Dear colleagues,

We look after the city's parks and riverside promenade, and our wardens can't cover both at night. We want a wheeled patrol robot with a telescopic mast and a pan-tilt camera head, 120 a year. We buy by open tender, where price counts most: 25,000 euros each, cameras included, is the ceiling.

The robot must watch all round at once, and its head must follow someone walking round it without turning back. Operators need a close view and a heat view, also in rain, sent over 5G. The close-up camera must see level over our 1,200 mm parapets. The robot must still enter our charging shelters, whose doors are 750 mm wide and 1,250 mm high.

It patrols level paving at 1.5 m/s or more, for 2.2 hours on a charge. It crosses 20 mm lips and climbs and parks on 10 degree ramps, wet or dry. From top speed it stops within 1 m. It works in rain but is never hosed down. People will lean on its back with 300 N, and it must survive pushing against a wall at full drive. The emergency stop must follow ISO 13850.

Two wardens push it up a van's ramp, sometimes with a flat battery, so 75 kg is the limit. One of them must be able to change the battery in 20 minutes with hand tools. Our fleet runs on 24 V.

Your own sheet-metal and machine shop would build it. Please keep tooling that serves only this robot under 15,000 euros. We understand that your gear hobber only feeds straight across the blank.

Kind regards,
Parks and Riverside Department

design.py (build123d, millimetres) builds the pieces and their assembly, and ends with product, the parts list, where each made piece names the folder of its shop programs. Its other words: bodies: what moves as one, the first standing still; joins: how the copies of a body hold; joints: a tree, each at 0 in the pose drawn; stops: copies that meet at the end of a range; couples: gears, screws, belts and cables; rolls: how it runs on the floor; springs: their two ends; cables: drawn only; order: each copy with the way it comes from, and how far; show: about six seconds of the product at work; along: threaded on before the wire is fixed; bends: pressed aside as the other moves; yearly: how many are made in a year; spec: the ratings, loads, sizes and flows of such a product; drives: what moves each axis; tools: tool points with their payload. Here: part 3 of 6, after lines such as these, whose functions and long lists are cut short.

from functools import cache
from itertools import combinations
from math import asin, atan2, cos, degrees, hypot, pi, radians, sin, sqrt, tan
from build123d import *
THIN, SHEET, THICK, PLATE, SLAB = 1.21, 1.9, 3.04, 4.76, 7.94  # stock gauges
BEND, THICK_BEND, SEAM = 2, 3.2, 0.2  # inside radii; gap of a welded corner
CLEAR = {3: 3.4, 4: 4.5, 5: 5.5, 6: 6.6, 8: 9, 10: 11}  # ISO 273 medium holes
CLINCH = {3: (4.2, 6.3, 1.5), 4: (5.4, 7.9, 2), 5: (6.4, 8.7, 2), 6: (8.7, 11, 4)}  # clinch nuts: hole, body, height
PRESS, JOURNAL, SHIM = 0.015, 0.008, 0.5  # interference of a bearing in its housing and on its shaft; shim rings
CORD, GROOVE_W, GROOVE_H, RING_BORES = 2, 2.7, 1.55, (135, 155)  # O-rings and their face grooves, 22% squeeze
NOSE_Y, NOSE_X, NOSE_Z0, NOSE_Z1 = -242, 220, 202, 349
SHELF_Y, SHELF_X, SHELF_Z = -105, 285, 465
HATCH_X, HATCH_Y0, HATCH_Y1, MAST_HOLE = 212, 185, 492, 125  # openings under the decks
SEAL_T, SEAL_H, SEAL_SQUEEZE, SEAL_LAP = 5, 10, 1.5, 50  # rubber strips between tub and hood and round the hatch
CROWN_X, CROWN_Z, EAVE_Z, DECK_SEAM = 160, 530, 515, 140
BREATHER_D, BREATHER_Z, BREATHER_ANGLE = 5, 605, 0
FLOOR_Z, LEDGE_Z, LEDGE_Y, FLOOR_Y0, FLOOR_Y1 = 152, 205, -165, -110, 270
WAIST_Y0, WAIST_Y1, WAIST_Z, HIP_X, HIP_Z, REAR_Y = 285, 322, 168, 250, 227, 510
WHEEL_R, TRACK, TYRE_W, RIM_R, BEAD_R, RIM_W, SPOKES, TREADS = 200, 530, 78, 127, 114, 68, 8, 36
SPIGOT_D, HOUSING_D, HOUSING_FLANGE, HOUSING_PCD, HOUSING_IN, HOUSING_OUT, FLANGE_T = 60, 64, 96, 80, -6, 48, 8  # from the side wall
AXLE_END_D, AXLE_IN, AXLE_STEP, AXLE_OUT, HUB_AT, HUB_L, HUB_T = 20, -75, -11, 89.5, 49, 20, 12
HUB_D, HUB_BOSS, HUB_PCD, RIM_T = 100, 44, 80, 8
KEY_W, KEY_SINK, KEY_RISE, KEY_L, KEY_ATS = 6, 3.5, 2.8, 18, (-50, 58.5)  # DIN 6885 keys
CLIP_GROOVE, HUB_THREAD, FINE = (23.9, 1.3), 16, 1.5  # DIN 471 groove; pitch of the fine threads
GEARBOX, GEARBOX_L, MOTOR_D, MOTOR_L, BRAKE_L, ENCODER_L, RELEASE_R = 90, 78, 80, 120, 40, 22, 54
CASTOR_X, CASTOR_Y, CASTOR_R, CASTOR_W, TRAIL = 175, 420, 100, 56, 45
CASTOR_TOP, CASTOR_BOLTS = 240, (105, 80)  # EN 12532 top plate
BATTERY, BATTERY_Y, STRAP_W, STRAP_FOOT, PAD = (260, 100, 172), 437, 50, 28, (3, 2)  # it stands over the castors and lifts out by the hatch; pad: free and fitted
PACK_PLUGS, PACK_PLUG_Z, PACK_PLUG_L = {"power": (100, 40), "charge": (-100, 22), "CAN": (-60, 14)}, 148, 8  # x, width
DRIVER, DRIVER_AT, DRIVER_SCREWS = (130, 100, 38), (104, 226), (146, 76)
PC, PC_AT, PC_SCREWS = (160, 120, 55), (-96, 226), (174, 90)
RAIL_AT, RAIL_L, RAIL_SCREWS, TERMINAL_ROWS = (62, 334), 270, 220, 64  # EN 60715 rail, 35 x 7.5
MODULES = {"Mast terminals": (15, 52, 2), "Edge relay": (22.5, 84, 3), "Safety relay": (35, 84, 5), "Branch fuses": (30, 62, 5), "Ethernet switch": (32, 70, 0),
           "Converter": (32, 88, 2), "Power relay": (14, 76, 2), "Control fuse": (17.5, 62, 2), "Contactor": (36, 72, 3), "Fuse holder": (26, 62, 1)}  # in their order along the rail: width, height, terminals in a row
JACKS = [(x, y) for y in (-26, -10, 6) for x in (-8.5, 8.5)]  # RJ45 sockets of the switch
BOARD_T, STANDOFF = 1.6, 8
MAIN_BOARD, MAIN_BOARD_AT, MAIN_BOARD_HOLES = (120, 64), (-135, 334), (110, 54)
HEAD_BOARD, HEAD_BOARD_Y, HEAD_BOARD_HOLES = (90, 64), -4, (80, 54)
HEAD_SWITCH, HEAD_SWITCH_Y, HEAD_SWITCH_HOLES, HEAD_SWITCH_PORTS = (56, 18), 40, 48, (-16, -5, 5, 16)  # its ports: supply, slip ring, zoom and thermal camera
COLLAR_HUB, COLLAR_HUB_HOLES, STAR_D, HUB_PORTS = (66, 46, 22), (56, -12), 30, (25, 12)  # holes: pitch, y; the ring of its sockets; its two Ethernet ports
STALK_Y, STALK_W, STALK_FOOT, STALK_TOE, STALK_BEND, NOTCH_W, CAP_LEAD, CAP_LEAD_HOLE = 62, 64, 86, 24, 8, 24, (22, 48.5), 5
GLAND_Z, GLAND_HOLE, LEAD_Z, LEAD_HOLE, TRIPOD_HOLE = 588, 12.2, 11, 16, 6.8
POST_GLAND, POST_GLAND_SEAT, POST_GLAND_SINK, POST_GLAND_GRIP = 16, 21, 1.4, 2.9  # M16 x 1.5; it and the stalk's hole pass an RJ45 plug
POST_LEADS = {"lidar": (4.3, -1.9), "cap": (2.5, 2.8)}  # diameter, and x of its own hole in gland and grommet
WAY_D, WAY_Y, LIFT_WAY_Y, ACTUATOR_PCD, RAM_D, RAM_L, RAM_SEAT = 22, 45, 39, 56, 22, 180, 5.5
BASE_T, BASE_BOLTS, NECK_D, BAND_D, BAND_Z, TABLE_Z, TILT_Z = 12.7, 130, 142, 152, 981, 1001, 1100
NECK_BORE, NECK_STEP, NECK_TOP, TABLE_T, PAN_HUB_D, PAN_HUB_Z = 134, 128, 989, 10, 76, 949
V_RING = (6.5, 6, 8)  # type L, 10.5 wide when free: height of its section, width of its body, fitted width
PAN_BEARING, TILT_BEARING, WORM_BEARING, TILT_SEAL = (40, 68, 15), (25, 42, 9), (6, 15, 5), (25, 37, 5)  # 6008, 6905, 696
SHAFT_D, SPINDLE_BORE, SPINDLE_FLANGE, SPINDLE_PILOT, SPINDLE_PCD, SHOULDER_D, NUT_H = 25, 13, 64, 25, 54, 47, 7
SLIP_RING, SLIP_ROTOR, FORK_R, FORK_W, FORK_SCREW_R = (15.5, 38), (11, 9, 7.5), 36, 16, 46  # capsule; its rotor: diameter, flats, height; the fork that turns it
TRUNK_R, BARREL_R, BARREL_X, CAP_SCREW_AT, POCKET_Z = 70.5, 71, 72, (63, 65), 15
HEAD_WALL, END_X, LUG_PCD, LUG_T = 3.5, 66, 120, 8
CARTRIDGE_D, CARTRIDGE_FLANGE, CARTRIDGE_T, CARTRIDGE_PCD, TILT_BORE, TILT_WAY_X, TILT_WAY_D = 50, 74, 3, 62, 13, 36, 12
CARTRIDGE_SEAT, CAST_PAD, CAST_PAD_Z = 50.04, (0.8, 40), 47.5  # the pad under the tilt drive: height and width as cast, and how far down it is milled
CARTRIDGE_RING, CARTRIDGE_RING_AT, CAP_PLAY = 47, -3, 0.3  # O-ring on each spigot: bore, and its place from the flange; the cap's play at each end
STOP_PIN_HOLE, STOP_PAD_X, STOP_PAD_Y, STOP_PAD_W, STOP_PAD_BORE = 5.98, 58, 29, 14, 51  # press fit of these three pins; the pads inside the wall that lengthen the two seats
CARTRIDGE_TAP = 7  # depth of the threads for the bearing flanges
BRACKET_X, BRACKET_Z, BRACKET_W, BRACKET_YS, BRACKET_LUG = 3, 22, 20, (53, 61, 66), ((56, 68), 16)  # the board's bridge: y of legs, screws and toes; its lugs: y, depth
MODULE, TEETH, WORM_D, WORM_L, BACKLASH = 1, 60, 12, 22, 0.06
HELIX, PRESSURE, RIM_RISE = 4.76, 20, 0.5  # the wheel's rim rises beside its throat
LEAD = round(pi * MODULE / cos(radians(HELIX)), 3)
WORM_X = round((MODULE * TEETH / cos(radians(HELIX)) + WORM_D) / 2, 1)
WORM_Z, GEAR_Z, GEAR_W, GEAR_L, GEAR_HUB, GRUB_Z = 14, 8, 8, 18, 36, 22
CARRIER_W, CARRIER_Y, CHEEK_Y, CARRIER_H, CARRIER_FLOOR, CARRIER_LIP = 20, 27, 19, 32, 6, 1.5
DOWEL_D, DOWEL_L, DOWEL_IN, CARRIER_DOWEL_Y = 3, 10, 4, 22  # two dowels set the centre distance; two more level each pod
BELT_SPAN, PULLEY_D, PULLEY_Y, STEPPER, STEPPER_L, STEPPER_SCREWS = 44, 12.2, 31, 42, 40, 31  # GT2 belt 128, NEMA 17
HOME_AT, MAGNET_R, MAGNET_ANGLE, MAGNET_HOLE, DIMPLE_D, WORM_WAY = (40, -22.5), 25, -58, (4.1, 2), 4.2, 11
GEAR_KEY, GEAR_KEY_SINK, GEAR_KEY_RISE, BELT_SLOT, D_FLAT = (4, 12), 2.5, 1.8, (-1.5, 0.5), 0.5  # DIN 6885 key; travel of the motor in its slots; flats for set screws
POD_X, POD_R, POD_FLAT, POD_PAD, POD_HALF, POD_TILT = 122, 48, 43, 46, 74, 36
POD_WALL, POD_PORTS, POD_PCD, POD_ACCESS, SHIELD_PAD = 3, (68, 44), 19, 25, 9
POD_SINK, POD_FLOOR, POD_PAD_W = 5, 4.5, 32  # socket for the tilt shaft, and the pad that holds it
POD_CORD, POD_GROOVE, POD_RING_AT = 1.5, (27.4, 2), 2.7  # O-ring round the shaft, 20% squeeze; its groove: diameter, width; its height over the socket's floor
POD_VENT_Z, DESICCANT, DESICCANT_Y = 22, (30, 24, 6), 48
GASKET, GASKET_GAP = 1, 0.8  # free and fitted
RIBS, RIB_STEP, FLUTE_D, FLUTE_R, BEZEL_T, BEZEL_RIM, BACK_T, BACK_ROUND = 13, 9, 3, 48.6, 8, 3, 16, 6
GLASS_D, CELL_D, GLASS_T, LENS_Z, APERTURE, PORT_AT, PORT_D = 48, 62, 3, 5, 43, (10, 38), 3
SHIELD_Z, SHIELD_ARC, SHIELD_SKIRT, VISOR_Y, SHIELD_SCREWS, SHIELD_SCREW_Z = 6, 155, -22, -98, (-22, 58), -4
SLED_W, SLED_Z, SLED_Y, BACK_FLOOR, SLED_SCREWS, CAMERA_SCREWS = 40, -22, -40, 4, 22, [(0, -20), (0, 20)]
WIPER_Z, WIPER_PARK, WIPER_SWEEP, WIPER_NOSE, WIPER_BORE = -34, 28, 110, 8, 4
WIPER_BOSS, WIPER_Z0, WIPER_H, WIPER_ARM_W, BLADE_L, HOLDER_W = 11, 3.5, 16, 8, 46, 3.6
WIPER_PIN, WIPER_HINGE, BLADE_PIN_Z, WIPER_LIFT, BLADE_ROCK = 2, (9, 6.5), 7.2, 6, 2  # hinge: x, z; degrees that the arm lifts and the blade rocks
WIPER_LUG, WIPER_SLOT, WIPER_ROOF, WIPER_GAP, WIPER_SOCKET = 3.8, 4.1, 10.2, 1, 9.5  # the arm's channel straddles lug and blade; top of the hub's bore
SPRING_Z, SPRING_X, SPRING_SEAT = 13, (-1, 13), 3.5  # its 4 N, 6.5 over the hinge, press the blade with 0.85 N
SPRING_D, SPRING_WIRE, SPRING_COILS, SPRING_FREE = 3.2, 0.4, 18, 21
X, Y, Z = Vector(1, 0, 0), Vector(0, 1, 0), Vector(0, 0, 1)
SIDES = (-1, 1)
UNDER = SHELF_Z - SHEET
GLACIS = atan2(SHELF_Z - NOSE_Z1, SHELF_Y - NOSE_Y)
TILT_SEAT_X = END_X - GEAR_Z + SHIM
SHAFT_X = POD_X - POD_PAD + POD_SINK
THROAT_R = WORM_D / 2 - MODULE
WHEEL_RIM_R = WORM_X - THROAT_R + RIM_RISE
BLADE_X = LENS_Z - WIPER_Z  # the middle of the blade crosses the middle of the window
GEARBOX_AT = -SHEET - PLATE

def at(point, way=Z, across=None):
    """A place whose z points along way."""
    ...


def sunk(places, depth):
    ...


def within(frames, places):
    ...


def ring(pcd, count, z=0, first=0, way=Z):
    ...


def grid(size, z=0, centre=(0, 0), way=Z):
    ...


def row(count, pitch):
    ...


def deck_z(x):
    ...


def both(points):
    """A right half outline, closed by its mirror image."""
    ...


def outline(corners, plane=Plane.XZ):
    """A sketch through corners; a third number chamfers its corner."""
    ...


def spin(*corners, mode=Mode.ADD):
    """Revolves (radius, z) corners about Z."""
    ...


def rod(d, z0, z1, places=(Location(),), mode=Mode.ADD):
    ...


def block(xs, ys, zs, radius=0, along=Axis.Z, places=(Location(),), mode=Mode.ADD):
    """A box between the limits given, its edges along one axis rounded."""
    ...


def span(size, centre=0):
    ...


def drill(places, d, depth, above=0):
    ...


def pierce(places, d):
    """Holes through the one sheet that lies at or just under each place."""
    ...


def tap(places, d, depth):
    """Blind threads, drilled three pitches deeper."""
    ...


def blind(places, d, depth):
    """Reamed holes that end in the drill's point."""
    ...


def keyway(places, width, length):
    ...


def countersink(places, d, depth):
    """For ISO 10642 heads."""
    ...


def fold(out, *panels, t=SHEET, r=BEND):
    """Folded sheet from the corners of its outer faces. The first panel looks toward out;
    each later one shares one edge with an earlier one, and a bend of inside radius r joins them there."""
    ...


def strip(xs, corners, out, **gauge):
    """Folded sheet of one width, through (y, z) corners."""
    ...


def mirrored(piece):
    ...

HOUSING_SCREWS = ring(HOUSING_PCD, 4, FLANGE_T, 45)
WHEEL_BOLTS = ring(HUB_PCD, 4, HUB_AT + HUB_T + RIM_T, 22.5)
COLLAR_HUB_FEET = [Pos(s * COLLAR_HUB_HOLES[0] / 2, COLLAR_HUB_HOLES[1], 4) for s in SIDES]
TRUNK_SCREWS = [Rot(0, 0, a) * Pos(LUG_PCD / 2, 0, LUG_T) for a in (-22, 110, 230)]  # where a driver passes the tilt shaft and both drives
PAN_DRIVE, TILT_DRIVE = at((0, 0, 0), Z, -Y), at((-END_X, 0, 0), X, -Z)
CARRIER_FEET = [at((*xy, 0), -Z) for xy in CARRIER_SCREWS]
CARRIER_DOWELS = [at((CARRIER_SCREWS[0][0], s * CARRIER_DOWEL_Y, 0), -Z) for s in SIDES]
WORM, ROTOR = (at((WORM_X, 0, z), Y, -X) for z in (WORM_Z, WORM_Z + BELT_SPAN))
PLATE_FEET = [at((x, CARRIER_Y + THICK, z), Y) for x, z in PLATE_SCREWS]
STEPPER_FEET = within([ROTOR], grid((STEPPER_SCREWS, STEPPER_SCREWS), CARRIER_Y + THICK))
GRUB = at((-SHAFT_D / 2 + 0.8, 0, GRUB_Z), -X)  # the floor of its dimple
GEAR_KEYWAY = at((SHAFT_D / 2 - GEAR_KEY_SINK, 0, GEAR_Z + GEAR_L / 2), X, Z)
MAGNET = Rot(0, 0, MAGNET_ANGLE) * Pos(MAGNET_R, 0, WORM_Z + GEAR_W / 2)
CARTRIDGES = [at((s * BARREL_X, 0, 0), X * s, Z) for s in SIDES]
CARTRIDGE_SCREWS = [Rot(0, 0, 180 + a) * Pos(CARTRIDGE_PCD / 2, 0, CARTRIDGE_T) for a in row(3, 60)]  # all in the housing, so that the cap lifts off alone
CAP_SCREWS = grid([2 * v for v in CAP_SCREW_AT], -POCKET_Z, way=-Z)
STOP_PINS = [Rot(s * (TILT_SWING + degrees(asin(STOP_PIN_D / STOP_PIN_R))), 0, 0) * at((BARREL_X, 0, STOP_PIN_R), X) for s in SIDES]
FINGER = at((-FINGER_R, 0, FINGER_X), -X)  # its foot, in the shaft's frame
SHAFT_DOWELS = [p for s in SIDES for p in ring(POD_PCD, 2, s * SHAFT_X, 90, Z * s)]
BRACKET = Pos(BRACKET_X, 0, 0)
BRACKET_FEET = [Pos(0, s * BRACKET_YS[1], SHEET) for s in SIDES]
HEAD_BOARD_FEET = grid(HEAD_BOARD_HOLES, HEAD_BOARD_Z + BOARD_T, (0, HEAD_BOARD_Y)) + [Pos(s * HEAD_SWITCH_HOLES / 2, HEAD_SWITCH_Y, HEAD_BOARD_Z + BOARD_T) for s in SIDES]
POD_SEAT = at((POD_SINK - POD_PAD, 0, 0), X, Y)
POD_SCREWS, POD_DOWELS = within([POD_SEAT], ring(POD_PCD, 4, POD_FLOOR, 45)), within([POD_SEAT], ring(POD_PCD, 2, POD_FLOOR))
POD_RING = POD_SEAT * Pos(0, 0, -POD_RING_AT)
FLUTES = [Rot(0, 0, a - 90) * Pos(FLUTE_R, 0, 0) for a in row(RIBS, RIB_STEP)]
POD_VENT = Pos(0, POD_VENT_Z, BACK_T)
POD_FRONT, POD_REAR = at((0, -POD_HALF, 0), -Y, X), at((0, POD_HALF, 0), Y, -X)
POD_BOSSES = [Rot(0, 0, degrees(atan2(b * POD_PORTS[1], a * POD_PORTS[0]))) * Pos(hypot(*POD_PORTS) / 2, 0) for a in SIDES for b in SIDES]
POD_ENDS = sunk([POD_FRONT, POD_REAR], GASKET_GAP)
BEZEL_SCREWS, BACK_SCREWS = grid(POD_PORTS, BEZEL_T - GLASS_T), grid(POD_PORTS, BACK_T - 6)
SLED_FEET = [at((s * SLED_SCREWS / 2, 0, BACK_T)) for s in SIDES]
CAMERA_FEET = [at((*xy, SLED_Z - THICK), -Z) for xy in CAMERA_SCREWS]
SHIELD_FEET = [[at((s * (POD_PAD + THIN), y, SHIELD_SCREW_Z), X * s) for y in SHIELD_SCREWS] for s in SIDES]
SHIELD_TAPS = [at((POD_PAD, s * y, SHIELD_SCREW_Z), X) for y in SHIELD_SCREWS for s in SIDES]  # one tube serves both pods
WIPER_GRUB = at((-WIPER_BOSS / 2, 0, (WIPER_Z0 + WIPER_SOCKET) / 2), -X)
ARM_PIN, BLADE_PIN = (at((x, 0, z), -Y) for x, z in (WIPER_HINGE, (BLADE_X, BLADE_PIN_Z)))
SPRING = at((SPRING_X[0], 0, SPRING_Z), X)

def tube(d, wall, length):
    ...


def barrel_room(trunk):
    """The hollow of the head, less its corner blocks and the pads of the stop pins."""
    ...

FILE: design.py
def barrel(trunk, stock):
    """What both halves of the head share: the hollow barrel with its corner blocks. stock is left on the faces that are machined."""
    across = [at((0, 0, 0), X, Z)]
    rod(2 * BARREL_R, -BARREL_X - stock, BARREL_X + stock, across)
    if trunk:
        rod(2 * TRUNK_R, -trunk - stock, 0)
    add(barrel_room(trunk), mode=Mode.SUBTRACT)
    rod(CARTRIDGE_SEAT - 2 * stock, -BARREL_X - 5, BARREL_X + 5, across, Mode.SUBTRACT)


def bracket_lugs(z0, z1):
    with BuildPart(mode=Mode.PRIVATE) as lugs:
        block(span(BRACKET_W), BRACKET_LUG[0], (z0, z1), 2, places=[BRACKET, BRACKET * Rot(0, 0, 180)])
    return lugs.part


def make_head_housing(stock=0):
    trunk = TILT_Z - TABLE_Z
    with BuildPart() as part:
        barrel(trunk, stock)
        block(span(200), span(200), (stock, 100), mode=Mode.SUBTRACT)
        block((LUG_PCD / 2 - 6, TRUNK_R - 1), span(16), (-trunk - stock, LUG_T - trunk), 2, places=[Rot(0, 0, degrees(atan2(p.position.Y, p.position.X))) for p in TRUNK_SCREWS])
        block(span(8.5), span(18.5), (-POCKET_Z - 60, -POCKET_Z), 4.2, places=grid((2 * CAP_SCREW_AT[0], 2 * CAP_SCREW_AT[1] + 10)), mode=Mode.SUBTRACT)  # notches for the cap's screws
        add(bracket_lugs(-BRACKET_LUG[1], stock))
        block((-END_X - 1, CAST_PAD[0] - END_X), span(CAST_PAD[1]), (-trunk - stock, -CARTRIDGE_D / 2 - 1 if stock else -CAST_PAD_Z))
        if not stock:
            tap(sunk(within([BRACKET], BRACKET_FEET), SHEET), 3, 8)
            drill(STOP_PINS, STOP_PIN_HOLE, BARREL_X - STOP_PAD_X)
            drill(within([TILT_DRIVE], CARRIER_DOWELS), DOWEL_D, 0, BARREL_X - END_X)
            drill(CAP_SCREWS, CLEAR[4], POCKET_Z)
            drill(sunk(TRUNK_SCREWS, trunk), CLEAR[4], LUG_T)
            drill(within([TILT_DRIVE], CARRIER_FEET), CLEAR[4], 0, BARREL_X - END_X)
            tap(sunk(within(CARTRIDGES, CARTRIDGE_SCREWS), CARTRIDGE_T), 3, CARTRIDGE_TAP)
    return part.part


def make_head_cap(stock=0):
    with BuildPart() as part:
        barrel(0, stock)
        block(span(200), span(200), (-100, -stock), mode=Mode.SUBTRACT)
        if not stock:
            block(span(2 * (BARREL_X - CAP_PLAY)), span(200), (0, 100), mode=Mode.INTERSECT)
            tap(sunk(CAP_SCREWS, POCKET_Z), 4, 11)
    return part.part


def make_board_bracket():  # bridges the tilt shaft, so that every lead is plugged in before the cap goes on
    (leg, _, toe), half, wide, narrow = BRACKET_YS, BRACKET_W / 2, HEAD_BOARD[0] / 2, HEAD_SWITCH[0] / 2 + 1
    (y0, y1), y2 = span(HEAD_BOARD[1], HEAD_BOARD_Y), HEAD_SWITCH_Y + 6
    top = [(x, y, BRACKET_Z) for x, y in [(half, -leg), (half, y0), (wide, y0), (wide, y1), (narrow, y1), (narrow, y2), (half, y2), (half, leg)]]
    foot = lambda s: [both([(half, s * leg, BRACKET_Z), (half, s * leg, SHEET)]), both([(half, s * leg, SHEET), (half, s * toe, SHEET)])]
    with BuildPart() as part:
        fold(Z, both(top), *foot(-1), *foot(1))
        block(span(64), span(38, HEAD_BOARD_Y), span(6, BRACKET_Z), 8, mode=Mode.SUBTRACT)
        pierce(HEAD_BOARD_FEET, CLINCH[3][0])
        pierce(BRACKET_FEET, CLEAR[3])
    return part.part


def make_tilt_cartridge():  # the chamfer behind its flange leads the cap in
    seat, seal, foot = (TILT_BEARING[1] - PRESS) / 2, TILT_SEAL[1] / 2, TILT_SEAT_X - BARREL_X
    r, root, (z0, z1) = CARTRIDGE_D / 2, CARTRIDGE_D / 2 - GROOVE_H, span(GROOVE_W, CARTRIDGE_RING_AT)
    with BuildPart() as part:
        spin((seat, foot, 0.5), (r, foot, 0.8), (r, 0), (CARTRIDGE_FLANGE / 2, 0, 1), (CARTRIDGE_FLANGE / 2, CARTRIDGE_T, 0.5), (seal, CARTRIDGE_T, 0.5), (seal, foot + TILT_BEARING[2]), (seat, foot + TILT_BEARING[2]))
        spin((root, z0), (r, z0), (r, z1), (root, z1), mode=Mode.SUBTRACT)  # for the O-ring that housing and cap close on
        countersink(CARTRIDGE_SCREWS, 3, CARTRIDGE_T)
    return part.part


def make_tilt_shaft():
    r, bore, shoulder = (SHAFT_D + JOURNAL) / 2, TILT_BORE / 2, GEAR_Z + GEAR_L - END_X
    with BuildPart() as part:
        spin((bore, -SHAFT_X, 0.5), (r, -SHAFT_X, 0.8), (r, shoulder), (r + 1.5, shoulder, 0.3), (r + 1.5, TILT_SEAT_X, 0.3), (r, TILT_SEAT_X), (r, SHAFT_X, 0.8), (bore, SHAFT_X, 0.5))
        for s in SIDES:
            tap(ring(POD_PCD, 4, s * SHAFT_X, 45, Z * s), 3, 9)
        blind(SHAFT_DOWELS, DOWEL_D, DOWEL_L - 3)
        drill([at((r + 2, 0, TILT_WAY_X), X)], TILT_WAY_D, r + 2)
        drill([FINGER], STOP_PIN_HOLE, 2, r)
        drill([Pos(0, 0, -END_X) * GRUB], DIMPLE_D, 0, 2)
        keyway([Pos(0, 0, -END_X) * GEAR_KEYWAY], *GEAR_KEY)
    return part.part


# ---------------------------------------------------------------- worm drive
def tooth_gap(w):
    """The gap that the worm rolls out of its wheel, w beside the middle of the throat."""
    pitch, twist, slope = LEAD * TEETH / 2 / pi, LEAD / 2 / pi, tan(radians(PRESSURE))

    def contact(x, way):
        """Where a point of the worm's flank meets the wheel: its normal then passes through the pitch point."""
        r = hypot(WORM_X - x, w)
        flank = way * (LEAD / 4 + BACKLASH / 2 - (r - WORM_D / 2) * slope) + twist * atan2(w, WORM_X - x)
        y = (pitch - x) / (way * slope * (WORM_X - x) / r + twist * w / r**2)
        return Vector(x, y, WORM_Z + w).rotate(Axis.Z, degrees((flank - y) / pitch))

    root = WORM_X - sqrt((WORM_D / 2 + 1.5 * MODULE) ** 2 - w**2)
    rise, fall = ([contact(x, way) for x in (root, (root + WHEEL_RIM_R) / 2, WHEEL_RIM_R)] for way in SIDES)
    return Wire([Edge.make_three_point_arc(*rise), Edge.make_line(rise[-1], fall[-1]), Edge.make_three_point_arc(*fall[::-1]), Edge.make_line(fall[0], rise[0])])


def make_worm_wheel():
    """A stock wheel, throated by a hob of the worm's size, so that the worm bears on a line across each tooth: 150 MPa at 4 N m, 215 at 8."""
    (z0, z1), bore, hub, top = span(GEAR_W, WORM_Z), SHAFT_D / 2 + 0.02, GEAR_HUB / 2, GEAR_Z + GEAR_L
    with BuildPart() as part:
        spin((bore, GEAR_Z, 0.5), (hub, GEAR_Z, 0.5), (hub, z0), (WHEEL_RIM_R, z0), (WHEEL_RIM_R, z1), (hub, z1), (hub, top, 0.5), (bore, top, 0.5))
        with Locations((0, 0, WORM_Z)):
            Torus(WORM_X, THROAT_R, mode=Mode.SUBTRACT)
        with PolarLocations(0, TEETH):
            add(Solid.make_loft([tooth_gap(w) for w in row(5, GEAR_W / 4 + 0.05)]), mode=Mode.SUBTRACT)
        block((0, SHAFT_D / 2 + GEAR_KEY_RISE), span(GEAR_KEY[0]), (GEAR_Z, top), mode=Mode.SUBTRACT)
        drill([GRUB], 4, 1, 8)
        drill([MAGNET], *MAGNET_HOLE)
    return part.part


def make_worm(stock=0):
    """With stock: as turned, before its journals are ground."""
    root, tip, journal = WORM_D / 2 - 1.25 * MODULE, WORM_D / 2 + MODULE, (WORM_BEARING[0] + JOURNAL / 2) / 2 + stock
    near, far = CARRIER_Y - SHIM - WORM_BEARING[2], CARRIER_LIP + WORM_BEARING[2] - CARRIER_Y
    gap = lambda r: LEAD / 4 + (r - WORM_D / 2) * tan(radians(PRESSURE))
    groove = outline([(root, LEAD / 2 - gap(root)), (tip + 0.3, LEAD / 2 - gap(tip + 0.3)), (tip + 0.3, LEAD / 2 + gap(tip + 0.3)), (root, LEAD / 2 + gap(root))])
    turn = Solid.sweep(groove, Wire([Edge.make_helix(LEAD, LEAD, root, (0, 0, LEAD / 2))]), is_frenet=True)
    with BuildPart() as part:
        spin((0, far - WORM_BEARING[2]), (journal, far - WORM_BEARING[2], 0.3), (journal, far), (4.2, far), (4.2, -WORM_L / 2), (tip, -WORM_L / 2, 1), (tip, WORM_L / 2, 1), (4.2, WORM_L / 2), (4.2, near),
             (journal, near), (journal, CARRIER_Y + 1, 0.3), (2.49, CARRIER_Y + 1), (2.49, PULLEY_Y + 14, 0.3), (0, PULLEY_Y + 14))
        for k in range(-5, 4):
            add(Pos(0, 0, k * LEAD) * turn, mode=Mode.SUBTRACT)
        block((2.5 - D_FLAT, 4), span(8), (PULLEY_Y, PULLEY_Y + 7), mode=Mode.SUBTRACT)
    return part.part


def make_worm_carrier():
    with BuildPart() as part:
        block(span(CARRIER_W, WORM_X), span(2 * CARRIER_Y), (0, CARRIER_H))
        block(span(CARRIER_W, WORM_X), span(2 * CHEEK_Y), (CARRIER_FLOOR, CARRIER_H), mode=Mode.SUBTRACT)
        rod(WORM_BEARING[1], CARRIER_LIP - CARRIER_Y, -CHEEK_Y, [WORM], Mode.SUBTRACT)
        rod(WORM_BEARING[1], CHEEK_Y, CARRIER_Y, [WORM], Mode.SUBTRACT)
        rod(WORM_WAY, -CARRIER_Y, 0, [WORM], Mode.SUBTRACT)
        drill(CARRIER_FEET, 4, CARRIER_FLOOR)
        blind(CARRIER_DOWELS, DOWEL_D + 0.02, DOWEL_IN + 1.5)
        drill(sunk(PLATE_FEET, THICK), 3, CARRIER_Y - CHEEK_Y)
        tap([Pos(*HOME_AT, CARRIER_H)], 3, 6)
    return part.part


def make_motor_plate():
    (x0, x1), (z0, z1), (a, b) = span(STEPPER, WORM_X), span(STEPPER, WORM_Z + BELT_SPAN), span(CARRIER_W + 2, WORM_X)
    with BuildPart() as part:
        extrude(outline([(a, 3, 2), (b, 3, 2), (b, z0 - 10), (x1, z0), (x1, z1, 3), (x0, z1, 3), (x0, z0), (a, z0 - 4)], Plane.XZ.offset(-CARRIER_Y)), THICK, dir=Y)
        rod(WORM_WAY, CARRIER_Y, CARRIER_Y + THICK, [WORM], Mode.SUBTRACT)
        drill(PLATE_FEET, CLEAR[3], THICK)
        for places, width in ((STEPPER_FEET, CLEAR[3]), (sunk([ROTOR], -CARRIER_Y - THICK), 22.4)):  # NEMA 17 screws and pilot, slotted to tension the belt
            with BuildSketch(*(Plane(Pos(0, 0, sum(BELT_SLOT) / 2) * p) for p in places)):
                SlotCenterToCenter(BELT_SLOT[1] - BELT_SLOT[0], width, rotation=90)
            extrude(amount=-THICK, mode=Mode.SUBTRACT)
    return part.part


# ---------------------------------------------------------------- pods
def pod_face(inset=0):
    """The pod's round section with its two flats."""
    with BuildSketch(mode=Mode.PRIVATE) as sketch:
        Circle(POD_R - inset)
        Rectangle(2 * (POD_FLAT - inset), 2 * POD_R + 2, mode=Mode.INTERSECT)
    return sketch.sketch


def pod_wall():
    """The pod's wall, ribbed below, with its four screw bosses."""
    with BuildSketch(mode=Mode.PRIVATE) as sketch:
        add(pod_face())
        add(pod_face(POD_WALL), mode=Mode.SUBTRACT)
        with Locations(*(p * Pos(1.5, 0) for p in POD_BOSSES)):
            SlotOverall(10, 7)
        with Locations(*FLUTES):
            Circle(FLUTE_D / 2, mode=Mode.SUBTRACT)
    return sketch.sketch


def pod_section():
    """The extrusion: with a pad for the shaft and a pad for the sunshield."""
    with BuildSketch(mode=Mode.PRIVATE) as sketch:
        add(pod_wall())
        with Locations((-POD_PAD, 0)):
            Rectangle(POD_SINK + POD_FLOOR, POD_PAD_W, align=(Align.MIN, Align.CENTER))
        with Locations((POD_PAD - SHIELD_PAD / 2, SHIELD_SCREW_Z)):
            Rectangle(SHIELD_PAD, 20)
    return sketch.sketch


def make_pod_tube():
    with BuildPart() as part:
        extrude(Plane.XZ * pod_section(), POD_HALF - GASKET_GAP, both=True)
        drill([POD_SEAT], SHAFT_D + 0.1, POD_SINK)
        rod(POD_GROOVE[0], *span(POD_GROOVE[1]), [POD_RING], Mode.SUBTRACT)  # its O-ring keeps the rain from all the holes in the socket's floor
        drill([POD_SEAT], TILT_WAY_D, 0, POD_FLOOR)
        drill(POD_SCREWS, CLEAR[3], POD_FLOOR)
        drill(POD_DOWELS, DOWEL_D + 0.02, POD_FLOOR)
        drill([at((POD_PAD, 0, 0), X)], POD_ACCESS, SHIELD_PAD)  # for the driver, under the sunshield
        tap(SHIELD_TAPS, 3, 5.5)
        tap(within(POD_ENDS, grid(POD_PORTS)), 3, 9)
    return part.part


def make_pod_gasket():  # squeezed by a fifth
    with BuildPart() as part:
        extrude(pod_wall(), GASKET, dir=Z)
        drill(grid(POD_PORTS, GASKET), CLEAR[3], GASKET)
    return part.part


def make_thermal_bezel():
    with BuildPart() as part:
        extrude(pod_face(), BEZEL_T)
        extrude(Pos(0, 0, BEZEL_T - GLASS_T) * pod_face(BEZEL_RIM), GLASS_T, mode=Mode.SUBTRACT)
        drill([Pos(0, LENS_Z, BEZEL_T)], APERTURE, BEZEL_T)
        drill(FLUTES, FLUTE_D, 0, BEZEL_T)
        countersink(BEZEL_SCREWS, 3, BEZEL_T)
    return part.part


def make_zoom_bezel():
    with BuildPart() as part:
        add(make_thermal_bezel())
        drill([Pos(0, WIPER_Z, BEZEL_T)], WIPER_NOSE, BEZEL_T)  # tapped for the wiper motor's nose
    return part.part

def mask(window):
    extrude(pod_face(BEZEL_RIM + 0.3), GLASS_T)
    drill([Pos(0, LENS_Z, GLASS_T)], window + 0.4, GLASS_T)
    block((-3.6, 12), span(7.2), (0, GLASS_T), 3.5, places=POD_BOSSES, mode=Mode.SUBTRACT)  # the bezel's screws pass here


def make_thermal_mask():
    with BuildPart() as part:
        mask(CELL_D)
    return part.part


def make_zoom_mask():
    with BuildPart() as part:
        mask(GLASS_D)
        drill([Pos(0, WIPER_Z, GLASS_T)], 6, GLASS_T)
        drill([Pos(*PORT_AT, GLASS_T)], PORT_D, GLASS_T)
    return part.part


def make_pod_back():
    with BuildPart() as part:
        extrude(pod_face(), BACK_T)
        fillet(part.edges().group_by(Axis.Z)[-1], BACK_ROUND)
        block(span(SLED_W + 14), span(64), (0, BACK_T - BACK_FLOOR), 7, mode=Mode.SUBTRACT)
        drill(BACK_SCREWS, CLEAR[3], BACK_T)
        drill(BACK_SCREWS, 6, 0, BACK_T)
        drill(SLED_FEET, CLEAR[3], BACK_FLOOR)
        drill([POD_VENT], BREATHER_D + 0.2, BACK_FLOOR)
        drill(FLUTES, FLUTE_D, 0, BACK_T)
    return part.part


def make_camera_sled():
    back, foot = POD_HALF + BACK_T - BACK_FLOOR, SLED_Z - THICK
    with BuildPart() as part:
        strip(span(SLED_W), [(SLED_Y, foot), (back, foot), (back, 10)], -Z, t=THICK, r=THICK_BEND)
        pierce(CAMERA_FEET, CLEAR[3])
        pierce(within([POD_REAR], SLED_FEET), CLINCH[3][0])
    return part.part


def make_left_sunshield():
    rear, top = POD_HALF + 8, SHIELD_Z + POD_PAD + THIN + 1
    with BuildPart() as part:
        revolve(outline([(POD_PAD, VISOR_Y), (POD_PAD + THIN, VISOR_Y), (POD_PAD + THIN, rear), (POD_PAD, rear)], Plane.XY.offset(SHIELD_Z)), Axis((0, 0, SHIELD_Z), -Y), SHIELD_ARC)
        extrude(outline([(-POD_HALF, SHIELD_Z), (rear, SHIELD_Z), (rear, SHIELD_SKIRT, 8), (14 - POD_HALF, SHIELD_SKIRT)], Plane.YZ.offset(POD_PAD)), THIN, dir=X)
        with BuildSketch(Plane.YZ):
            with BuildLine():
                TangentArc((VISOR_Y + 0.5, top), (-POD_HALF, SHIELD_Z), tangent=(0, -1))
                Polyline((-POD_HALF, SHIELD_Z), (-POD_HALF, 0), (VISOR_Y - 5, 0), (VISOR_Y - 5, top), (VISOR_Y + 0.5, top))
            make_face()
        extrude(amount=60, both=True, mode=Mode.SUBTRACT)
        pierce(SHIELD_FEET[1], CLEAR[3])
    return part.part


def make_right_sunshield():
    return mirrored(make_left_sunshield())


def make_wiper_hub():
    x, z = WIPER_HINGE
    with BuildPart() as part:
        rod(WIPER_BOSS, WIPER_Z0, WIPER_H)
        block((0, x + 2.5), span(WIPER_LUG), (WIPER_Z0, 2 * z - WIPER_Z0))
        drill([at((0, 0, WIPER_Z0), -Z)], WIPER_BORE, WIPER_SOCKET - WIPER_Z0)
        drill([WIPER_GRUB], 3, WIPER_BOSS / 2)
        drill([ARM_PIN], WIPER_PIN + 0.05, WIPER_LUG, WIPER_LUG)
        drill([SPRING], SPRING_SEAT, 0, WIPER_BOSS)
    return part.part


def make_wiper_arm():
    """A channel, hinged on the hub's lug, with the spring's seat over the hinge and two ears for the blade."""
    root, tip, waist, ear = WIPER_BOSS / 2 + WIPER_GAP, BLADE_X + 3, WIPER_ROOF - 1, BLADE_PIN_Z - 2.5
    with BuildPart() as part:
        with BuildSketch(Plane.XZ) as sketch:
            add(outline([(root, WIPER_Z0), (root + 6, WIPER_Z0), (root + 12, waist), (tip - 11, waist), (tip - 6, ear), (tip, ear), (tip, WIPER_ROOF + 2), (root + 14, WIPER_H), (root, WIPER_H)], Plane.XY))
            fillet(sketch.vertices().filter_by_position(Axis.Y, waist, waist), 4)
        extrude(amount=WIPER_ARM_W / 2, both=True)
        block((0, tip), span(WIPER_SLOT), (0, WIPER_ROOF), mode=Mode.SUBTRACT)
        drill([ARM_PIN, BLADE_PIN], WIPER_PIN, WIPER_ARM_W, WIPER_ARM_W)
        drill([SPRING], SPRING_SEAT, 0, SPRING_X[1] - SPRING_X[0])
    return part.part


def make_wiper_spring():
    with BuildPart() as part:
        tube(SPRING_D, SPRING_WIRE, SPRING_X[1] - SPRING_X[0])
    return part.part


# ---------------------------------------------------------------- standard parts
def hexagon(flats, z0, z1, mode=Mode.ADD):
    extrude(Pos(0, 0, z0) * Face(Wire.make_polygon([Vector(flats / 3**0.5, 0).rotate(Axis.Z, 60 * k) for k in range(6)])), z1 - z0, dir=Z, mode=mode)


@cache
def make_standard(name):
    """Screws, nuts and the like, from their names."""
    kind, size = name.split()[:2]
    d, length = ([float(v) for v in size.lstrip("M").split("x")] + [0])[:2]
    r, key = d / 2, {3: 2.5, 4: 3, 5: 4, 6: 5, 8: 6}.get(d)
    shank = [(0, -length), (r, -length, min(0.12 * d, 0.6)), (r, 0)]
    with BuildPart() as part:
        if kind == "ISO4762":
            head = {3: 5.5, 4: 7, 5: 8.5, 6: 10, 8: 13}[d] / 2
            spin(*shank, (head, 0), (head, d, 0.1 * d), (0, d))
            hexagon(key, 0.45 * d, d, Mode.SUBTRACT)
        elif kind == "ISO7380":
            spin(*shank, (0.95 * d, 0), (0.95 * d, 0.08 * d), (0.86 * d, 0.22 * d), (0.4 * d, 0.55 * d), (0, 0.55 * d))
            hexagon(0.62 * d, 0.2 * d, d, Mode.SUBTRACT)
        elif kind == "ISO10642":
            spin(*shank[:2], (r, -0.62 * d), (1.12 * d, 0), (0, 0))
            hexagon(0.62 * d, -0.4 * d, 0, Mode.SUBTRACT)
        elif kind == "ISO4026":
            spin(*shank, (0, 0))
            hexagon(r, -0.45 * d, 0, Mode.SUBTRACT)
        elif kind == "ISO4017":
            spin(*shank, (0, 0))
            hexagon(1.6 * d, 0, 0.64 * d)
        elif kind in ("ISO10511", "DIN985"):
            flats, height, collar = {4: (7, 3.2, 5), 5: (8, 4.7, 6.2), 10: (16, 8.4, 11.4), 12: (18, 10.8, 14.4), 16: (24, 10.5, 16)}[d]
            hexagon(flats, 0, height)
            rod(0.9 * flats, 0, collar)
            rod(d, 0, collar, mode=Mode.SUBTRACT)
        elif kind == "ISO7089":
            tube(*{5: (10, 2.35, 1), 16: (30, 6.5, 3)}[d])
        elif kind == "CLINCH":
            rod(CLINCH[d][0], -0.9, 0)
            rod(CLINCH[d][1], 0, CLINCH[d][2])
            rod(d, -1, 5, mode=Mode.SUBTRACT)
        elif kind == "STANDOFF":
            tube(CLINCH[d][0], (CLINCH[d][0] - d) / 2, length)
        elif kind == "INSERT":
            spin((r, 0), (r + 0.5, 0), (r + 0.5, -length), (r, -length))
        elif kind in ("MAGNET", "ISO2338"):
            rod(d, 0, length)
        elif kind == "ISO8750":  # drawn as fitted, its coils as one wall
            tube(d, 0.2 * d, length)
        elif kind == "ORING":
            Torus(r + length / 2, length / 2)
        elif kind == "GLAND":
            spin((3.5, -8), (r, -8), (r, 5.5), (8.3, 5.5), (8.3, 17), (6, 22), (3.5, 22))
            hexagon(15, 0, 3.5)
            rod(7, -8, 22, mode=Mode.SUBTRACT)
    return part.part


def make_inner_ring(size):  # balls and shields are left out
    bore, race, width = size[0] / 2, (0.68 * size[0] + 0.32 * size[1]) / 2, size[2]
    with BuildPart() as part:
        spin((bore, 0, 0.3), (race, 0), (race, width), (bore, width, 0.3))
    return part.part


def make_outer_ring(size):
    race, outside, width = (0.68 * size[0] + 0.32 * size[1]) / 2 + 0.25, size[1] / 2, size[2]
    with BuildPart() as part:
        spin((race, 0), (outside, 0, 0.3), (outside, width, 0.3), (race, width))
    return part.part


def make_lip_seal(size):  # its lip is drawn as it lies on the shaft
    shaft, seat, width = size[0] / 2, size[1] / 2 + 0.1, size[2]  # with the allowance of DIN 3760
    with BuildPart() as part:
        spin((seat - 1.5, 0), (seat, 0, 0.4), (seat, width), (shaft + 1, width), (shaft, 1.8), (shaft, 1.2), (shaft + 1.5, 1.2), (shaft + 2.2, width - 1.3), (seat - 1.5, width - 1.3))
    return part.part


def make_v_ring():  # its lip is drawn bent, 0.3 into the turntable
    r, section, body, width = NECK_STEP / 2 - 0.5, *V_RING[:2], V_RING[2] + 0.3  # it is stretched onto its step
    with BuildPart() as part:
        spin((r, 0, 0.3), (r + section, 0), (r + section, body - 2), (r + 2, body - 1), (r + section + 1, width - 1.2), (r + section + 0.5, width), (r, body))
    return part.part


def make_key(width, length):
    with BuildPart() as part:
        with BuildSketch():
            SlotOverall(length, width)
        extrude(amount=width)
    return part.part


def make_shim(bore, outside):
    with BuildPart() as part:
        tube(outside, (outside - bore) / 2, SHIM)
    return part.part


def make_way_bush(grip):
    r = WAY_D / 2 - 0.05
    with BuildPart() as part:
        spin((r - 1.2, 1.5, 0.5), (r + 1.5, 1.5), (r + 1.5, 0), (r, 0), (r, -grip - 0.1), (r + 0.55, -grip - 0.1), (r - 0.3, -grip - 3), (r - 1.2, -grip - 3, 0.3))
    return part.part


def make_blanking_plug():
    r = POD_ACCESS / 2
    with BuildPart() as part:
        spin((0, -7), (r - 0.5, -7), (r + 0.4, -5), (r + 0.4, -0.5), (r - 2, -0.5), (r - 2, -5), (0, -5))
    return part.part


def make_breather():
    r = BREATHER_D / 2
    with BuildPart() as part:
        spin((0, -3), (r, -3, 0.3), (r, 0), (r + 1, 0), (r + 1, 1.2, 0.5), (0, 1.2))
    return part.part


def lead_holes():
    """One for each lead of the lidar post, which the rubber closes on."""
    for d, x in POST_LEADS.values():
        drill([Pos(x, 0, 0)], d, 30, 30)


def make_grommet():
    r = LEAD_HOLE / 2
    with BuildPart() as part:
        spin((0, 2), (r + 2, 2, 1), (r + 2, 0), (r, 0), (r, -THICK), (r + 0.8, -THICK), (r - 1, -THICK - 2), (0, -THICK - 2))
        lead_holes()
    return part.part


def make_post_gland():  # drawn shut, with its insert
    r = POST_GLAND / 2
    with BuildPart() as part:
        spin((r - 2, -8), (r, -8, 0.5), (r, 0), (POST_GLAND_SEAT / 2 - 0.3, 0), (POST_GLAND_SEAT / 2 - 0.3, 1.5), (r, 1.5), (r, 6), (9.5, 6), (9.5, 17), (7, 22), (0, 22), (0, 12), (r - 2, 12))
        hexagon(19, 1.5, 4.5)
        rod(POST_GLAND - 4, -8, 12, mode=Mode.SUBTRACT)
        lead_holes()
    return part.part


def make_lead_bush():
    r, bore = CAP_LEAD_HOLE / 2, 1.5
    with BuildPart() as part:
        spin((bore, 1, 0.3), (r + 0.8, 1), (r + 0.8, 0), (r, 0), (r, -THICK), (bore, -THICK, 0.3))
    return part.part


def make_battery_pad():
    with BuildPart() as part:
        block(span(STRAP_W - 4), span(BATTERY[0] - 20), (-PAD[0], 0))
    return part.part


def make_shelf_seal():  # stuck round the outside of the tub's rim; drawn free, into the hood that presses it
    rim = [(NOSE_X, SHELF_Y + 4), (NOSE_X, WAIST_Y0), (HIP_X, WAIST_Y1), (HIP_X, REAR_Y)]
    shift = SEAL_T * tan(atan2(HIP_X - NOSE_X, WAIST_Y1 - WAIST_Y0) / 2)
    outer = [(x + SEAL_T, y + dy) for (x, y), dy in zip(rim, (0, -shift, -shift, SEAL_T))]
    corners = [tuple(Vector(p))[:2] for p in both(rim) + both(outer)[::-1]]
    with BuildPart() as part:
        extrude(outline(corners, Plane.XY.offset(UNDER + SEAL_SQUEEZE)), SEAL_H, dir=-Z)
    return part.part


def make_nose_seal():  # stuck inside the front edge of a side wall; drawn free, into the hood that presses it
    def edge(depth):
        y, z = NOSE_Y + depth, SHELF_Z - depth
        return [(y, LEDGE_Z + SHEET), (y, NOSE_Z1 - depth * tan(pi / 4 - GLACIS / 2)), (SHELF_Y + depth * tan(GLACIS / 2), z), (SHELF_Y + SEAL_LAP, z)]

    with BuildPart() as part:
        extrude(outline(edge(SHEET - SEAL_SQUEEZE) + edge(SHEET - SEAL_SQUEEZE + SEAL_H)[::-1], Plane.YZ), SEAL_T / 2, dir=X, both=True)
    return part.part


def make_hatch_seal():  # stuck round the outside of the coaming; drawn free, into the deck that presses it
    width, length = 2 * (HATCH_X + SHEET + 1), HATCH_Y1 - HATCH_Y0 + 2 * (SHEET + 1)
    crown = [(x, deck_z(x) - SHEET + SEAL_SQUEEZE) for x in (-SHELF_X, -CROWN_X, CROWN_X, SHELF_X)]
    with BuildPart() as part:
        extrude(outline(crown + [(x, z - SEAL_H) for x, z in crown[::-1]]), length, dir=Y, both=True)
        block(span(width + 2 * SEAL_T), span(length + 2 * SEAL_T), (SHELF_Z, CROWN_Z), BEND + SHEET + SEAL_T, mode=Mode.INTERSECT)
        block(span(width), span(length), (SHELF_Z, CROWN_Z), BEND + SHEET, mode=Mode.SUBTRACT)
    return part.part


def make_desiccant():
    with BuildPart() as part:
        block(span(DESICCANT[0]), span(DESICCANT[1]), (-DESICCANT[2], 0), 3)
    return part.part


def make_circlip():
    with BuildPart() as part:
        tube(31, (31 - CLIP_GROOVE[0]) / 2, 1.2)
        block((0, 20), span(3), (0, 1.2), mode=Mode.SUBTRACT)
    return part.part


def make_ring_nut(d, outside, height):
    with BuildPart() as part:
        spin((d / 2, 0), (outside / 2, 0, 0.5), (outside / 2, height, 0.5), (d / 2, height))
        block((outside / 2 - 1.5, outside), span(4), (0, height), places=[Rot(0, 0, 90 * k) for k in range(4)], mode=Mode.SUBTRACT)
    return part.part


# ---------------------------------------------------------------- bought units: running gear
def make_tyre():
    half, bead, step = TYRE_W / 2, RIM_W / 2 - 4, 360 / TREADS
    crown = lambda z: WHEEL_R - 12 * (z / 34) ** 2
    with BuildPart() as part:
        with BuildSketch(Plane.XZ):
            with BuildLine():
                for s in SIDES:
                    Polyline((RIM_R + 1, s * (bead - 5)), (BEAD_R, s * (bead - 6)), (BEAD_R, s * bead), (RIM_R + 1, s * bead))
                    ThreePointArc((RIM_R + 1, s * bead), (160, s * half), (crown(34), s * 34))
                    ThreePointArc((RIM_R + 1, s * (bead - 5)), (160, s * (half - 6)), (182, s * 26))
                ThreePointArc((crown(34), -34), (WHEEL_R, 0), (crown(34), 34))
                ThreePointArc((182, -26), (189, 0), (182, 26))
            make_face()
        revolve(axis=Axis.Z)
        for z in (-17, 0, 17):  # three grooves, notched to either side in turn
            spin((crown(z) - 5, z - 1.2), (WHEEL_R + 1, z - 1.2), (WHEEL_R + 1, z + 1.2), (crown(z) - 5, z + 1.2), mode=Mode.SUBTRACT)
        with PolarLocations(0, TREADS):
            cuts = [Rot(0, 0, step * (s + z / 17) / 4) * extrude(outline([(-7, z), (7, z), (2.5, z + s * 5), (-2.5, z + s * 5)], Plane.YZ.offset(crown(z) - 4.5)), 12, dir=X, mode=Mode.PRIVATE) for z in (-17, 0, 17) for s in SIDES]
            cuts += [Rot(0, 0, step * s / 8) * Solid.make_box(20, 3, 20, Plane((crown(34) - 3, -1.5, 25 if s > 0 else -45))) for s in SIDES]
            add(cuts, mode=Mode.SUBTRACT)
    return part.part


def make_rim():
    half, centre = RIM_W / 2, HUB_AT + HUB_T - (TRACK / 2 - NOSE_X)
    with BuildPart() as part:
        spin((BEAD_R - 3.5, -half + 3), (BEAD_R + 4, -half), (RIM_R, -half, 1), (RIM_R, 4 - half), (BEAD_R, 4 - half), (BEAD_R, half - 4), (RIM_R, half - 4), (RIM_R, half, 1), (BEAD_R + 4, half), (BEAD_R - 3.5, half - 3))
        spin((HUB_BOSS / 2 + 0.1, centre, 0.6), (HUB_D / 2, centre), (HUB_D / 2, centre + RIM_T), (26, centre + RIM_T), (26, centre + RIM_T + 8, 0.5), (HUB_BOSS / 2 + 0.1, centre + RIM_T + 8))
        side = extrude(outline([(29, centre + 1), (BEAD_R - 1, half - 16), (BEAD_R - 1, half - 3), (70, half - 5), (29, centre + RIM_T + 4)]), 20, dir=Y, both=True, mode=Mode.PRIVATE)
        face = extrude(outline([(29, -5), (92, -3.5), (BEAD_R - 2, -13), (BEAD_R - 2, 13), (92, 3.5), (29, 5)], Plane.XY), half, dir=Z, mode=Mode.PRIVATE)
        with PolarLocations(0, SPOKES):
            add(side & face)
        drill(sunk(WHEEL_BOLTS, TRACK / 2 - NOSE_X), CLEAR[8], RIM_T)
    return part.part


def make_hub_cap():
    with BuildPart() as part:
        spin((26, 0), (28, 0), (28, 12), (24, 20), (17, 22), (0, 22), (0, 20.5), (16.5, 20.5), (23, 18.6), (26, 11.5))
    return part.part


MOTOR_AXIS = [at((GEARBOX / 2, 0, GEARBOX_AT - MOTOR_D / 2 - 1), X, Y)]


def make_gearbox():
    with BuildPart() as part:
        block(span(GEARBOX), span(GEARBOX), (GEARBOX_AT - GEARBOX_L - 4, GEARBOX_AT), 8)
        rod(44, GEARBOX_AT - 6, GEARBOX_AT, mode=Mode.SUBTRACT)
        rod(35.2, GEARBOX_AT - GEARBOX_L, GEARBOX_AT, mode=Mode.SUBTRACT)
        rod(60.2, GEARBOX_AT - 70.1, GEARBOX_AT - 57.9, mode=Mode.SUBTRACT)
        drill(sunk(HOUSING_SCREWS, FLANGE_T - GEARBOX_AT), 6, 14)
    return part.part


def make_gearbox_output():
    with BuildPart() as part:
        rod(35, GEARBOX_AT - GEARBOX_L + 1, GEARBOX_AT - 6.5)
        rod(60, GEARBOX_AT - 70, GEARBOX_AT - 58)
        rod(AXLE_END_D, -100, 0, mode=Mode.SUBTRACT)
        block((0, AXLE_END_D / 2 + KEY_RISE), span(KEY_W), (-100, 0), mode=Mode.SUBTRACT)
    return part.part


def make_drive_motor():
    with BuildPart() as part:
        block(span(MOTOR_D), span(MOTOR_D), (0, 12), 8, places=MOTOR_AXIS)
        rod(MOTOR_D - 2, 12, MOTOR_L, MOTOR_AXIS)
        block((36, 42), span(3), (18, MOTOR_L - 8), places=within(MOTOR_AXIS, [Rot(0, 0, 15 + 30 * k) for k in range(12)]), mode=Mode.SUBTRACT)
    return part.part


def make_drive_brake():
    with BuildPart() as part:
        rod(72, MOTOR_L, MOTOR_L + BRAKE_L, MOTOR_AXIS)
        for z in (8, BRAKE_L - 4):  # the release lever, and the abutment of its Bowden cable
            block(span(10), (-RELEASE_R - 6, 0), (MOTOR_L + z, MOTOR_L + z + 4), places=MOTOR_AXIS)
        rod(2, MOTOR_L + 12, MOTOR_L + BRAKE_L - 4, [MOTOR_AXIS[0] * Pos(0, -RELEASE_R, 0)])
    return part.part


def make_drive_encoder():
    with BuildPart() as part:
        rod(52, MOTOR_L + BRAKE_L, MOTOR_L + BRAKE_L + ENCODER_L, MOTOR_AXIS)
    return part.part


def make_castor_plate():
    with BuildPart() as part:
        block(span(CASTOR_BOLTS[0] + 28), span(CASTOR_BOLTS[1] + 26), (-4, 0), 10)
        spin((0, -4), (38, -4), (38, -13, 2), (10, -13), (10, -19.2), (18, -19.2), (18, -22), (0, -22))
        drill(grid(CASTOR_BOLTS), CLEAR[10], 4)
    return part.part


def make_castor_fork():
    axle, inside = CASTOR_R - CASTOR_TOP, CASTOR_W / 2 + 3
    with BuildPart() as part:
        block(span(2 * inside + 6), (-38, 42), (-19, -13.1), 6)
        for x in (-inside - 3, inside):
            extrude(outline([(-32, -18), (36, -18), (TRAIL + 15, axle - 14, 8), (TRAIL - 15, axle - 14, 8)], Plane.YZ.offset(x)), 3, dir=X)
        rod(20.2, -20, -13, mode=Mode.SUBTRACT)
        rod(12, -inside - 3, inside + 3, [at((0, TRAIL, axle), X)])
        rod(20, inside - 2.9, inside + 9, [at((0, TRAIL, axle), X * s) for s in SIDES])
    return part.part


def make_castor_hub():
    half = CASTOR_W / 2
    with BuildPart() as part:
        spin((6.05, -half), (18, -half), (20, -3), (52, -3), (54, 6 - half), (60, 6 - half), (60, half - 6), (54, half - 6), (52, 3), (20, 3), (18, half), (6.05, half))
        drill(ring(72, 5, 3), 22, 6)
    return part.part


def make_castor_tyre():
    half = CASTOR_W / 2
    with BuildPart() as part:
        spin((60, 6 - half), (76, -half), (CASTOR_R - 7, -half, 4), (CASTOR_R, -12), (CASTOR_R, 12), (CASTOR_R - 7, half, 4), (76, half), (60, half - 6))
        block((CASTOR_R - 11, CASTOR_R + 1), span(4), (9, half), places=[Rot(a, 0, 0) * Rot(0, 0, 12 * k) for k in range(30) for a in (0, 180)], mode=Mode.SUBTRACT)
    return part.part


def make_rubber_mount(d, height, thread, stud=0):
    """Tapped from below, or with a stud below and tapped from above."""
    with BuildPart() as part:
        spin((0, 0), (d / 2, 0), (d / 2 - 1, height / 2), (d / 2, height, 1), (0, height))
        drill([Pos(0, 0, height) if stud else at((0, 0, 0), -Z)], thread, min(height / 2 - 0.5, 12))
        if stud:
            rod(thread, -stud, 0)
    return part.part


# ---------------------------------------------------------------- bought units: electrics and sensors
def make_battery():
    front = -BATTERY[1] / 2
    with BuildPart() as part:
        block(span(BATTERY[0]), span(BATTERY[1]), (0, BATTERY[2]), 6, Axis.X)
        for x, width in PACK_PLUGS.values():  # keyed sockets
            block(span(width, x), (front - PACK_PLUG_L, front), span(18, PACK_PLUG_Z), 2, Axis.Y)
    return part.part


def finned_box(size, screws, ear, hole):
    """A finned case between two screw ears."""
    block(span(size[0]), span(size[1]), (0, size[2]), 3)
    block(span(screws[0] + 14), span(screws[1] + 16), (0, ear), 4)
    block(span(size[0]), span(4), (size[2] - 8, size[2]), places=[Pos(0, y, 0) for y in range(-40, 41, 8)], mode=Mode.SUBTRACT)
    drill(grid(screws, ear), hole, ear)


def make_motor_driver():
    with BuildPart() as part:
        finned_box(DRIVER, DRIVER_SCREWS, 3, CLEAR[5])
        block(span(116), (-DRIVER[1] / 2 - 10, -DRIVER[1] / 2), (8, 24))  # plug strip
    return part.part


def make_computer():
    with BuildPart() as part:
        finned_box(PC, PC_SCREWS, 2, CLEAR[4])
        block(span(16), (-PC[1] / 2 - 3, -PC[1] / 2), (12, 26), places=[Pos(x, 0, 0) for x in range(-60, 61, 24)])  # sockets
    return part.part


def make_rail():
    half = [(13.5, 0), (13.5, 6.5), (17.5, 6.5), (17.5, 7.5), (12.5, 7.5), (12.5, 1)]
    with BuildPart() as part:
        extrude(outline(half + [(-y, z) for y, z in half[::-1]], Plane.YZ), RAIL_L / 2, dir=X, both=True)
        drill([Pos(s * RAIL_SCREWS / 2, 0, 1) for s in SIDES], CLEAR[4], 1)
    return part.part


def terminals(name, side):
    """The front (-1) or rear (1) row of a module."""
    width, height, count = MODULES[name]
    return [Pos(x, side * TERMINAL_ROWS / 2, height - 18) for x in row(count, width / count)]


def make_module(name):
    width, height, _ = MODULES[name]
    front = [(42, height)] if name == "Ethernet switch" else [(42, height - 18), (24, height - 18), (24, height)]
    half = [(17.5, 7.5), (17.5, 6.5), (16.9, 6.5), (16.9, 5.8), (17.9, 3), (19.3, 3), (19.3, 7.5), (42, 7.5), *front]
    with BuildPart() as part:
        extrude(outline(half + [(-y, z) for y, z in half[::-1]], Plane.YZ), width / 2, dir=X, both=True)
        if name == "Ethernet switch":
            block(span(11.7), span(11.7), (height - 2, height), places=[Pos(*xy, 0) for xy in JACKS], mode=Mode.SUBTRACT)
        else:
            drill(terminals(name, -1) + terminals(name, 1), 4, 4)
    return part.part


def make_board(size, holes):
    with BuildPart() as part:
        block(span(size[0]), span(size[1]), (0, BOARD_T), 3)
        drill(grid(holes, BOARD_T), 3.2, BOARD_T)
    return part.part


def make_main_board():
    return make_board(MAIN_BOARD, MAIN_BOARD_HOLES)


def make_head_board():
    return make_board(HEAD_BOARD, HEAD_BOARD_HOLES)


def make_head_switch():
    with BuildPart() as part:
        block(span(HEAD_SWITCH[0]), span(HEAD_SWITCH[1]), (0, BOARD_T), 2)
        block(span(8), span(5), (BOARD_T, BOARD_T + 4), places=[Pos(x, -3, 0) for x in HEAD_SWITCH_PORTS])
        drill(ring(HEAD_SWITCH_HOLES, 2, BOARD_T), 3.2, BOARD_T)
    return part.part


def make_collar_hub():
    length, width, height = COLLAR_HUB
    with BuildPart() as part:
        block(span(length), span(width), (0, height), 3)
        drill([*ring(STAR_D, 8, height), Pos(0, 0, height)], 5, 3)  # sockets of cameras, speakers and microphone
        block(span(9), span(9), (height - 3, height), places=[Pos(s * HUB_PORTS[0], HUB_PORTS[1], 0) for s in SIDES], mode=Mode.SUBTRACT)
        drill(COLLAR_HUB_FEET, CLEAR[3], 4)
        drill(COLLAR_HUB_FEET, 6.5, 0, height)
    return part.part


def make_slip_ring():
    r, length = SLIP_RING[0] / 2, SLIP_RING[1]
    with BuildPart() as part:
        spin((0, -length), (r, -length, 0.3), (r, 0), (3.05, 0), (3.05, -3.9), (4.55, -3.9), (4.55, 3.9 - length), (0, 3.9 - length))
    return part.part


def make_slip_ring_rotor():
    d, flats, height = SLIP_ROTOR
    with BuildPart() as part:
        spin((0, 4 - SLIP_RING[1]), (4.5, 4 - SLIP_RING[1]), (4.5, -4), (3, -4), (3, 0.3), (d / 2, 0.3), (d / 2, height, 0.5), (0, height))
        block((flats / 2, d), span(d), (0, height), places=[Rot(0, 0, a) for a in (0, 180)], mode=Mode.SUBTRACT)
    return part.part
